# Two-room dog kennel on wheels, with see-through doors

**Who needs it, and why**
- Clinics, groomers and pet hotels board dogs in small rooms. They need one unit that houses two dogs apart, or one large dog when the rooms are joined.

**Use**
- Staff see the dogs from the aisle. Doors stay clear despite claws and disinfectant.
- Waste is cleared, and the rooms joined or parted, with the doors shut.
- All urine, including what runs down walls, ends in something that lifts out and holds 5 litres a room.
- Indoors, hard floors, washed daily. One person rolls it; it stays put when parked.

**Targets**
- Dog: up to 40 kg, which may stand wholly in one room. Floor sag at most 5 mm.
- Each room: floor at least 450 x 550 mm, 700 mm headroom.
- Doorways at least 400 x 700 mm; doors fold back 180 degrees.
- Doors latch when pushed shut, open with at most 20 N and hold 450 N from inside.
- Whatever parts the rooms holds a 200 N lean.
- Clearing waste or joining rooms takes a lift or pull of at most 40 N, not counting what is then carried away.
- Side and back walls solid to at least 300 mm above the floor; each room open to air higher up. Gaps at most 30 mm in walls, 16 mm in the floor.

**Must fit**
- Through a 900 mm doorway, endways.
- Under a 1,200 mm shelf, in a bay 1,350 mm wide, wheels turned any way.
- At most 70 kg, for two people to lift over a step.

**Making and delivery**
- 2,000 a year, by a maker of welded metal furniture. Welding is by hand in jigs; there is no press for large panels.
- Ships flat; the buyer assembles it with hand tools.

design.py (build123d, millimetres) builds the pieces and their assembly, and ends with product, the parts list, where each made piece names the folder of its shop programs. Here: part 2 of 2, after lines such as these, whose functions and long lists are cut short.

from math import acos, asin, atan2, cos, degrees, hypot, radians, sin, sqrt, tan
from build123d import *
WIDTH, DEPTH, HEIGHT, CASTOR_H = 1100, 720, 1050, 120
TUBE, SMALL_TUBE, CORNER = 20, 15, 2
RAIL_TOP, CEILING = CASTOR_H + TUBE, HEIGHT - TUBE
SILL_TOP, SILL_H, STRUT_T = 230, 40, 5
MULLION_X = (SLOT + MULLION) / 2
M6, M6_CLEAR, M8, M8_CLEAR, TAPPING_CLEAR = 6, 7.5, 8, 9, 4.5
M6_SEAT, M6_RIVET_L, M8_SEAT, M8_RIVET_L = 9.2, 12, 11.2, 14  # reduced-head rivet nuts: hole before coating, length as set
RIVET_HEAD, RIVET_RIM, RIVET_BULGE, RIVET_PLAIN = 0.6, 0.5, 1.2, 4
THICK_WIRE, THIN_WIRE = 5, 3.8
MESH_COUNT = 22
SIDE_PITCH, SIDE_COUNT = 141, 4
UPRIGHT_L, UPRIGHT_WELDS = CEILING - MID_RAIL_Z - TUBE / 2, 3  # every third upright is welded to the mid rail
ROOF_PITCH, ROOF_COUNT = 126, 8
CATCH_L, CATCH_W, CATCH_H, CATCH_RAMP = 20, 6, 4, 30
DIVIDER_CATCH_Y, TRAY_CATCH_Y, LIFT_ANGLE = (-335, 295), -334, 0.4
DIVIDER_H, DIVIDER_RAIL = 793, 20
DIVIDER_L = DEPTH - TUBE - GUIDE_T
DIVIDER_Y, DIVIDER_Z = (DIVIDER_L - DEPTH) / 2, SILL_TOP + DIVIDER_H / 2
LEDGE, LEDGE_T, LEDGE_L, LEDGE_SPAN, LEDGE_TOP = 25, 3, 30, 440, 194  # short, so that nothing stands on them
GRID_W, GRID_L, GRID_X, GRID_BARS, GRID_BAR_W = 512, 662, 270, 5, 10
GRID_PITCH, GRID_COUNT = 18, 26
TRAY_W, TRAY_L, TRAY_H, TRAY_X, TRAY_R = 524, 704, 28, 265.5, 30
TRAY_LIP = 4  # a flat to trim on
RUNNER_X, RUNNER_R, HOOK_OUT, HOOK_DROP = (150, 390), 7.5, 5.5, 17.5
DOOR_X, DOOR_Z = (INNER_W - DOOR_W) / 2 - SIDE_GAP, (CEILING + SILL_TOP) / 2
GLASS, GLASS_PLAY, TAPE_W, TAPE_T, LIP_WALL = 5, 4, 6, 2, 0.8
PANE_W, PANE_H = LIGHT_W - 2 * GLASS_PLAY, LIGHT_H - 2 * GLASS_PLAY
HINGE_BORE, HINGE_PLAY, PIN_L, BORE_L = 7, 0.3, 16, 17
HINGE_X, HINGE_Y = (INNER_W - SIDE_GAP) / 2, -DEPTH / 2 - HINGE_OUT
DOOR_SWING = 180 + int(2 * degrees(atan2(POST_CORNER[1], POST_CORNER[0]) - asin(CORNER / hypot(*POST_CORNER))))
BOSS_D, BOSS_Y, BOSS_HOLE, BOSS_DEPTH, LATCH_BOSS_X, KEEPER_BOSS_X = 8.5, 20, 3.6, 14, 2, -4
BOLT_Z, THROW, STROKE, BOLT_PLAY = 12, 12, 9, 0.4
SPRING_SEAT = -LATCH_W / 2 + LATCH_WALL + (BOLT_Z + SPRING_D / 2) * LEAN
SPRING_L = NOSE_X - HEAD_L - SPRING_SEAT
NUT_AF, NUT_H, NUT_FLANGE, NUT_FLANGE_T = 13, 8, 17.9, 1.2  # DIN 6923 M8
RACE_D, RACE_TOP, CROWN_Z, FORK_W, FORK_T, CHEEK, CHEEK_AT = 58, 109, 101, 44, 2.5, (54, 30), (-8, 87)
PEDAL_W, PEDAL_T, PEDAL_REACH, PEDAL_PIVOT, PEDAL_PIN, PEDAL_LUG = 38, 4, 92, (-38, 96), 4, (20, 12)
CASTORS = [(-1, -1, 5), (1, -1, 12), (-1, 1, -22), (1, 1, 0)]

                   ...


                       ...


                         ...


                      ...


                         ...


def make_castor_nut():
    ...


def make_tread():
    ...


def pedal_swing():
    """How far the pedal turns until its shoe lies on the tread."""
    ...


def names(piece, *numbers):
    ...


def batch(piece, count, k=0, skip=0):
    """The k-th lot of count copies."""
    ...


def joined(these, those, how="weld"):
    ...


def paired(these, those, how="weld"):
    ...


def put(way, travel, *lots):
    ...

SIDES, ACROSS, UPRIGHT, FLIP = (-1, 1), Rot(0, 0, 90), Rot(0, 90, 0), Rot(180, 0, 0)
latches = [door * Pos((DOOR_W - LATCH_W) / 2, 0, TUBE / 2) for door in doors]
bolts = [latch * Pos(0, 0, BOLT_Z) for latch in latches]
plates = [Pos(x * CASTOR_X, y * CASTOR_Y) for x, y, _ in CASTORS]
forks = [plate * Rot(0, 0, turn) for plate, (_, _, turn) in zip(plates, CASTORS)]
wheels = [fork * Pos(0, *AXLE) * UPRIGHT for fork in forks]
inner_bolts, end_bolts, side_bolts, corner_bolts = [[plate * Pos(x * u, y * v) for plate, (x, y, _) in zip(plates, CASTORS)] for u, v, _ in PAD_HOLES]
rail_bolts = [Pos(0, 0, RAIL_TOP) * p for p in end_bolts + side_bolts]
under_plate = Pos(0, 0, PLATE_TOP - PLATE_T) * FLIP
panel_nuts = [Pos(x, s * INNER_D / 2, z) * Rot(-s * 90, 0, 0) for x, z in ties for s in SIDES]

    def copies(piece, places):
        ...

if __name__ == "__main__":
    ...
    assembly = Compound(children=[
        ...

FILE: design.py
        *copies(make_tread(), wheels),  # Tread
        *copies(make_spacer(), rail_bolts),  # Spacer
        *copies(make_castor_screw(), rail_bolts),  # Castor screw
        *copies(make_pad_screw(), [Pos(0, 0, CASTOR_H) * p for p in inner_bolts]),  # Pad screw
        *copies(make_corner_screw(), [p * under_plate for p in corner_bolts]),  # Corner screw
        *copies(make_castor_nut(), [p * under_plate for p in end_bolts + side_bolts + inner_bolts]),  # Castor nut
        *copies(make_corner_nut(), [p * Pos(0, 0, CASTOR_H) * FLIP for p in corner_bolts]),  # Corner nut
    ])

    UP, DOWN, FORWARD, BACK = (0, 0, 1), (0, 0, -1), (0, -1, 0), (0, 1, 0)
    WHITE, BLACK = "#efe9e6 paint", "#1c1a1d plastic"

    def made(material, finish, *pieces):
        return {p: {"folder": p.lower().replace(" ", "_"), "material": material, "finish": finish} for p in pieces}

    def castor(finish, material, grams):
        return {"bought": "swivel castor 90 x 32, 117 high, plate holes 74 x 45, 100 kg, front pair braked", "finish": finish, "material": material, "grams": grams}

    def nut(name, d, pitch, start, end):
        return {"bought": name, "finish": "zinc steel", "material": "steel",
                "threads": [{"male": False, "d": d, "pitch": pitch, "from": [0, 0, start], "to": [0, 0, end]}]}

    pieces = {
        **made("mild steel S235", WHITE, "Corner post", "Top rail", "Bottom rail", "Sill", "Strut", "Centre post", "Door stop", "Ledge",
               "Beam end", "Rear post", "Side post", "End rail", "Foot rail", "Mid rail", "Roof rail", "Roof bar", "Beam", "Grid end",
               "Grid side", "Grid bar", "Runner", "Divider edge", "Divider stile", "Handle", "Tray guide", "Door rail", "Hinge stile",
               "Latch stile", "Short lip", "Long lip", "Hinge leaf", "Runner rib", "Catch", "Corner pad", "Frame spacer", "Latch spacer",
               "Leg", "Toe"),
        **made("structural steel S355", WHITE, "Upright wire", "Cross wire", "Roof wire", "Floor wire", "Rack tie"),
        **made("steel DC01", WHITE, "Rear sheet", "Side sheet", "Divider sheet", "Guide", "Rear guide", "Drip strip", "End drip strip", "Door drip strip"),
        **made("cold-heading steel C10C", WHITE, "Hinge pin", "Hinge socket"),  # pin and bore are masked, and greased
        **made("PP", "#f4f2ee plastic", "Tray"),
        **made("PA6-GF30", BLACK, "Latch body", "Keeper"),
        **made("bakelite", BLACK, "Knob"),
        **made("free-cutting steel 11SMnPb30", "zinc steel", "Latch bolt"),  # greased in its ways
        **made("mild steel S235", "zinc steel", "Spacer"),
        **made("stainless steel 304", "stainless steel", "Latch spring"),
        "Pane": {"bought": f"toughened glass {PANE_W:g} x {PANE_H:g} x {GLASS}", "finish": "clear", "material": "glass"},
        "Glazing tape": {"bought": f"double-sided foam glazing tape {TAPE_W} x {TAPE_T}, from the roll", "finish": "light grey rubber", "material": "foam"},
        "Glazing seal": {"bought": "MS polymer glazing adhesive, 50 ml", "finish": "white rubber", "material": "rubber"},
        # The M6 screws are tightened to 5 N m, the M8 to 12
        **{name: {"bought": f"ISO7380 {size}", "finish": "zinc steel"} for name, size in
           (("Frame screw", "M6x40"), ("Beam screw", "M6x16"), ("Castor screw", "M8x35"), ("Pad screw", "M8x16"), ("Corner screw", "M8x20"))},
        "Castor nut": nut("serrated flange nut DIN 6923 M8", M8, 1.25, 0, NUT_H),
        "Rivet nut": {**nut("reduced-head rivet nut M6", M6, 1, -RIVET_PLAIN, -M6_RIVET_L), "set": True},
        "Frame nut": {**nut("small-countersunk rivet nut M6, knurled, grip 0.5 to 3", M6, 1, -RIVET_PLAIN, -M6_RIVET_L), "set": True},
        "Corner nut": {**nut("small-countersunk rivet nut M8, knurled, grip 0.5 to 3", M8, 1.25, -RIVET_PLAIN, -M8_RIVET_L), "set": True},
        "Tapping screw": {"bought": "TAPPING 4.2x32"}, "Knob insert": {"bought": "INSERT M6x12"},
        "Castor plate": castor("zinc steel", "steel", 160), "Fork": castor("zinc steel", "steel", 190),
        "Braked fork": castor("zinc steel", "steel", 210), "Pedal": castor("zinc steel", "steel", 50),
        "Hub": castor("#6fb4dc plastic", "PP", 90), "Tread": castor("#7d0c18 plastic", "TPU", 80),
    }

    # Tubes are MIG welded in a jig; sheets, lips, hinges and wire ends are stitched by TIG; wires are resistance welded at every crossing.
    # Frame and latch spacers are pushed home against the mating wall, fused round their rim by TIG and dressed flush.
    # Rivet nuts are set once their panel is coated.
    joins, order = [], []

    def group(name, *steps):
        order.append({"group": name, "steps": [step for lot in steps for step in lot]})

    for k, out in enumerate((FORWARD, BACK)):
        posts, top, bottom, sill = batch("Corner post", 2, k), *[batch(p, 1, k) for p in ("Top rail", "Bottom rail", "Sill")]
        ledges, aprons, inward = batch("Ledge", 4, k), batch("End drip strip", 2, k), (0, -out[1], 0)
        nuts, corner_nuts, spacers = batch("Rivet nut", 2, k), batch("Corner nut", 2, k), batch("Frame spacer", len(panel_nuts))[k::2]
        joins += joined(posts, top + bottom + sill) + joined(ledges + aprons, sill) + joined(nuts, sill, "crimp") + joined(corner_nuts, bottom, "crimp")
        joins += paired(spacers[::2] + spacers[1::2], 2 * (posts[::-out[1]] + top))
        frame = put(out, 60, bottom, posts, top + sill, spacers)
        last = put(inward, 60, ledges, aprons, nuts) + put(DOWN, 30, corner_nuts)
        if k == 0:
            mullions, stops, pins, leaves = batch("Centre post", 2), batch("Door stop", 2), batch("Hinge pin", 4), batch("Hinge leaf", 4)
            keeper_spacers = batch("Latch spacer", 4, 1)
            legs, toes = batch("Leg", 2), batch("Toe", 2)
            joins += joined(legs, bottom) + paired(toes, legs)
            joins += joined(mullions, top + sill) + joined(["Strut-1"], bottom + sill) + paired(keeper_spacers, sorted(2 * mullions))
            joins += paired(stops + pins, mullions + leaves) + joined(leaves[:2], posts[:1]) + joined(leaves[2:], posts[1:])
            group("front", frame, put(out, 60, mullions + ["Strut-1"], leaves, pins), put(inward, 60, keeper_spacers, stops),
                  put(DOWN, 60, legs, toes), last)
        else:
            sheets = batch("Rear sheet", 2)
            joins += joined(["Rear post-1"], top + sill + ["Rear guide-1"]) + joined(sheets, top + sill + ["Rear post-1"])
            joins += paired(sheets, posts)
            group("rear", frame, put(out, 60, ["Rear post-1"]), put(inward, 60, sheets, ["Rear guide-1"]), last)

    for k, s in enumerate(SIDES):
        posts, rails = batch("Side post", 2, k), names("End rail", k + 1) + names("Foot rail", k + 1) + names("Mid rail", k + 1)
        uprights, crosses, skin = batch("Upright wire", MESH_COUNT, k), batch("Cross wire", SIDE_COUNT, k), batch("Side sheet", 1, k)
        nuts = batch("Frame nut", 4, k)
        joins += joined(posts, rails + crosses + skin) + joined(uprights, crosses) + joined(skin, rails[1:])
        joins += paired(nuts, 2 * posts[::s], "crimp") + joined(uprights[::UPRIGHT_WELDS], rails[2:])
        joins += joined(crosses[-1:], rails[:1]) + joined(skin, names("Drip strip", k + 1))
        group(f"mesh {k + 1}", put((s, 0, 0), 30, uprights, crosses))
        group(f"side {k + 1}", put((s, 0, 0), 60, posts, rails, [f"@mesh {k + 1}"]), put((-s, 0, 0), 60, skin, names("Drip strip", k + 1)),
              put(FORWARD, 30, nuts[::2]), put(BACK, 30, nuts[1::2]))

    rails, ends, nuts = batch("Roof rail", 2), batch("End rail", 2, 1), batch("Frame nut", 4, 2)
    longs, crosses = batch("Roof wire", MESH_COUNT), batch("Cross wire", ROOF_COUNT, 0, 2 * SIDE_COUNT)
    joins += joined(rails, ends + crosses + ["Roof bar-1"]) + joined(longs, crosses + ends) + joined(["Guide-1"], ["Roof bar-1"])
    joins += paired(nuts, 2 * rails, "crimp") + joined(batch("Beam end", 2) + names("Drip strip", 3, 4), ["Beam-1"])
    group("roof mesh", put(UP, 30, longs, crosses))
    group("roof", put(UP, 60, rails, ends + ["Roof bar-1"], ["@roof mesh"]), put(DOWN, 60, ["Guide-1"]),
          put(FORWARD, 30, nuts[::2]), put(BACK, 30, nuts[1::2]))
    group("beam", put(UP, 60, ["Beam-1"], batch("Beam end", 2)), put(DOWN, 60, names("Drip strip", 3, 4)))

    lay_grids = []
    for k, s in enumerate(SIDES):
        ends, flanks, bars = batch("Grid end", 2, k), batch("Grid side", 2, k), batch("Grid bar", GRID_BARS, k)
        wires = batch("Floor wire", GRID_COUNT, k)
        joins += joined(ends + bars, flanks + wires) + joined(ends[:1], batch("Ledge", 2, k), "rests") + joined(ends[1:], batch("Ledge", 2, 3 - k), "rests")
        group(f"grid {k + 1}", put(UP, 40, flanks, ends + bars, wires))
        tilt = {"at": [s * (GRID_X + GRID_W / 2), 0, LEDGE_TOP + SMALL_TUBE], "axis": [0, s, 0], "angle": 45}
        lay_grids += [{"put": [f"@grid {k + 1}"], "turn": tilt, "path": [[-s * 30, 0, 60], [0, -DEPTH - 20, 0]]}]

    runners, ribs, rack_ties, catches = batch("Runner", 4), batch("Runner rib", 4), batch("Rack tie", 2), batch("Catch", 4)
    joins += joined(runners + ["Tray guide-1"], rack_ties) + paired(ribs + catches, 2 * runners) + joined(runners, batch("Bottom rail", 2), "rests")
    group("rack", put(UP, 60, rack_ties + ribs, runners + ["Tray guide-1"], catches))

    edges, stiles, catches = batch("Divider edge", 2), batch("Divider stile", 2), names("Catch", 5, 6)
    joins += joined(edges, stiles) + joined(["Divider sheet-1"], edges + stiles) + joined(["Handle-1"], stiles[:1]) + joined(catches, edges[:1])
    group("divider", put((1, 0, 0), 40, edges, stiles, ["Divider sheet-1"]), put(FORWARD, 40, ["Handle-1"]), put(DOWN, 40, catches))

    def lift_and_pull(name, heel, travel):
        """Its front is lifted over the catch, then it is drawn out at that slope."""
        return {"name": name, "type": "turn-slide", "on": "frame", "moves": name, "at": heel, "axis": list(Vector(FORWARD).rotate(Axis.X, -LIFT_ANGLE)),
                "about": [-1, 0, 0], "range": {"turn": [0, LIFT_ANGLE], "slide": [0, travel]}, "after": {f"{name}.turn": LIFT_ANGLE}, "comes_out": True}

    bodies = {"frame": [], "divider": edges + stiles + catches + ["Divider sheet-1", "Handle-1"]}

    joints = [lift_and_pull("divider", [0, DIVIDER_Y + DIVIDER_L / 2, SILL_TOP + DIVIDER_H], DIVIDER_L)]
    stops = [{"joint": "divider.slide", "at": 0, "between": ["Divider stile-2", "Rear guide-1"]},
             {"joint": "divider.turn", "at": 0, "between": ["Divider edge-1", "Sill-1"]}]
    springs, hang = [], []

    for k, (s, hand) in enumerate(zip(SIDES, ("left", "right"))):
        door, bolt, tray = f"{hand} door", f"{hand} bolt", f"{hand} tray"
        rails, short_lips, long_lips, sockets, screws = [batch(p, 2, k) for p in ("Door rail", "Short lip", "Long lip", "Hinge socket", "Tapping screw")]
        hinge_stile, latch_stile, pane, tape, seal, body, plunger, spring, knob, insert, pan, drip = [
            f"{p}-{k + 1}" for p in ("Hinge stile", "Latch stile", "Pane", "Glazing tape", "Glazing seal", "Latch body", "Latch bolt",
                                     "Latch spring", "Knob", "Knob insert", "Tray", "Door drip strip")]
        stiles, leaves, spacers = [hinge_stile, latch_stile], batch("Hinge leaf", 2, k + 2), batch("Latch spacer", 2, k)
        joins += joined(rails, stiles) + joined(leaves, [hinge_stile]) + [[knob, insert, "overmould"], [plunger, insert, "glue"]]  # thread locker
        joins += paired(short_lips + long_lips + sockets, rails + stiles + leaves) + joined(spacers, [latch_stile])
        joins += joined([drip], [rails[k]])  # the lower rail: the right door's frame is turned over
        # The pane is bonded in from the room's side, so a dog's push goes into the lip
        joins += joined([tape], short_lips + long_lips + [pane], "glue") + joined([seal], rails + stiles + [pane], "glue")
        group(f"{hand} knob", put((-s, 0, 0), 20, [knob], [insert]))
        group(f"{hand} latch", put(BACK, 30, [body], [spring]), put((-s, 0, 0), 50, [plunger]), put((s, 0, 0), 20, [f"@{hand} knob"]))
        group(door, put(FORWARD, 40, rails, stiles, short_lips, long_lips, leaves, sockets),
              put(BACK, 40, spacers + [drip], [tape], [pane]), [{"put": [seal], "in_place": "poured"}], put(FORWARD, 40, [f"@{hand} latch"]), put(BACK, 40, screws))
        hinge = {"at": [s * HINGE_X, HINGE_Y, DOOR_Z], "axis": [0, 0, s]}
        hang += [{"put": [f"@{door}"], "turn": {**hinge, "angle": 90}, "path": [[0, 0, PIN_L + 4], [0, -60, 0]]}]
        bodies[door] = rails + stiles + short_lips + long_lips + leaves + sockets + spacers + screws + [drip, pane, tape, seal, body, spring]
        bodies[bolt], bodies[tray] = [plunger, knob, insert], [pan]
        seat, head = [list((bolts[k] * Pos(x, 0)).position) for x in (SPRING_SEAT, SPRING_SEAT + SPRING_L)]
        springs += [{"copy": spring, "from": [door, seat], "to": [bolt, head]}]
        # A door also lifts off its pins once it is open, and the keeper cams the bolt back by itself as the door shuts
        joints += [{"name": door, "type": "hinge", "on": "frame", "moves": door, **hinge, "range": [0, DOOR_SWING],
                    "after": {bolt: STROKE}},
                   {"name": bolt, "type": "slide", "on": door, "moves": bolt, "at": head, "axis": [s, 0, 0], "range": [0, STROKE]},
                   lift_and_pull(tray, [s * TRAY_X, TRAY_L / 2 - TRAY_R + TRAY_LIP, RAIL_TOP + THICK_WIRE + TRAY_H], TRAY_L + TUBE)]
        stops += [{"joint": door, "at": 0, "between": [latch_stile, f"Door stop-{k + 1}"]},
                  {"joint": door, "at": DOOR_SWING, "between": [hinge_stile, f"Corner post-{k + 1}"]},
                  {"joint": bolt, "at": 0, "between": [knob, body]}, {"joint": bolt, "at": STROKE, "between": [plunger, body]},
                  *[{"joint": f"{tray}.{way}", "at": 0, "between": [pan, f"Runner-{2 * k + 1}"]} for way in ("slide", "turn")]]

    castor_steps = []
    for k, fork in enumerate(batch("Braked fork", 2) + batch("Fork", 2)):
        swivel, wheel, brake = [f"{p} {k + 1}" for p in ("swivel", "wheel", "brake")]
        plate, hub, tread, pedal = [f"{p}-{k + 1}" for p in ("Castor plate", "Hub", "Tread", "Pedal")]
        axle = list(forks[k].x_axis.direction)
        bodies[swivel], bodies[wheel] = [fork], [hub, tread]
        joints += [{"name": swivel, "type": "hinge", "on": "frame", "moves": swivel, "at": list((plates[k] * Pos(0, 0, RACE_TOP)).position), "axis": UP},
                   {"name": wheel, "type": "hinge", "on": swivel, "moves": wheel, "at": list(wheels[k].position), "axis": axle}]
        if k < 2:
            bodies[brake] = [pedal]
            joints += [{"name": brake, "type": "hinge", "on": swivel, "moves": brake, "at": list((forks[k] * Pos(0, *PEDAL_PIVOT)).position),
                        "axis": axle, "range": [0, pedal_swing()], "holds_by": [pedal, fork]}]
            stops += [{"joint": brake, "at": pedal_swing(), "between": [pedal, tread]}]
        x, y = CASTORS[k][:2]
        group(f"castor {k + 1}", put(UP, 40, [plate, fork, hub, tread] + [pedal] * (k < 2), names("Corner pad", k + 1)),
              put((-x, 0, 0), 80, names("Castor nut", k + 9)), put(UP, 40, names("Pad screw", k + 1)))
        castor_steps += [*put(DOWN, 40, [f"@castor {k + 1}"]), {"put": names("Corner screw", k + 1), "path": [[0, 0, -21], [60 * x, 60 * y, 0]]}]
        for n, out in ((k + 1, [0, 60 * y, 0]), (k + 5, [60 * x, 0, 0])):
            castor_steps += [{"put": names("Spacer", n), "path": [[0, 0, TUBE], out]}, {"put": names("Castor nut", n), "path": [out]},
                             {"put": names("Castor screw", n), "path": [[0, 0, 36], out]}]

    # The front goes on last, and all screws stay slack until the body is square
    frame_screws, over_catch = batch("Frame screw", len(panel_nuts)), [[0, 0, CATCH_H + 1], [0, -DEPTH - 20, 0]]
    order += [*put(BACK, 60, ["@rear"]), *put(FORWARD, 60, ["@side 1", "@side 2"]), *put(BACK, 50, frame_screws[1:8:2]),
              *put(FORWARD, 60, ["@beam"], names("Beam screw", 3, 4), ["@roof"]), *put(BACK, 50, frame_screws[9::2]),
              *put(FORWARD, 80, ["@front"], frame_screws[::2]),
              *[{"put": names("Beam screw", k + 1), "path": [[0, 20, 0], [s * 100, 0, 100], [0, -100, 0]]} for k, s in enumerate(SIDES)],
              *castor_steps,
              {"put": ["@rack"], "path": [[0, 0, HOOK_DROP - 1], [0, DEPTH + 20, 0]]},
              *lay_grids, *hang, *put(FORWARD, 40, batch("Keeper", 2)),
              *[{"put": batch("Tapping screw", 2, k + 2), "path": [[0, 40, 0], [-s * (MULLION_X - KEEPER_BOSS_X), 0, 0], [0, -120, 0]]} for k, s in enumerate(SIDES)],
              {"put": batch("Tray", 2), "path": over_catch}, {"put": ["@divider"], "path": over_catch}]

    def drawn(way, *values):
        return {f"{name}.{way}": value for name, value in zip(("divider", "left tray", "right tray"), values)}

    product = {
        "name": "Two-room boarding kennel with glass doors", "yearly": 2000,
        "pieces": pieces, "bodies": bodies, "joins": joins, "joints": joints, "stops": stops, "springs": springs, "order": order,
        "carries": [{"on": batch("Floor wire", GRID_COUNT, k), "newtons": 450} for k in range(2)],
        "spec": {"size": [WIDTH, None, HEIGHT], "grams": 55000,  # latches, handle and castors stand out of the body's depth
                 "loads": [{"on": f"Latch stile-{k + 1}", "newtons": 500, "way": FORWARD, "at": list(latches[k].position)} for k in range(2)]},
        "show": [{"move": {"left bolt": STROKE, "right bolt": STROKE}, "seconds": 0.5},
                 {"move": {"left door": 110, "right door": 110, **drawn("turn", *3 * [LIFT_ANGLE])}, "seconds": 1.3},
                 {"move": drawn("slide", 450, 370, 370), "seconds": 1.3},
                 {"move": drawn("slide", 0, 0, 0), "seconds": 1.2},
                 {"move": {"left door": 0, "right door": 0, **drawn("turn", 0, 0, 0)}, "seconds": 1.3},
                 {"move": {"left bolt": 0, "right bolt": 0}, "seconds": 0.4}],
    }
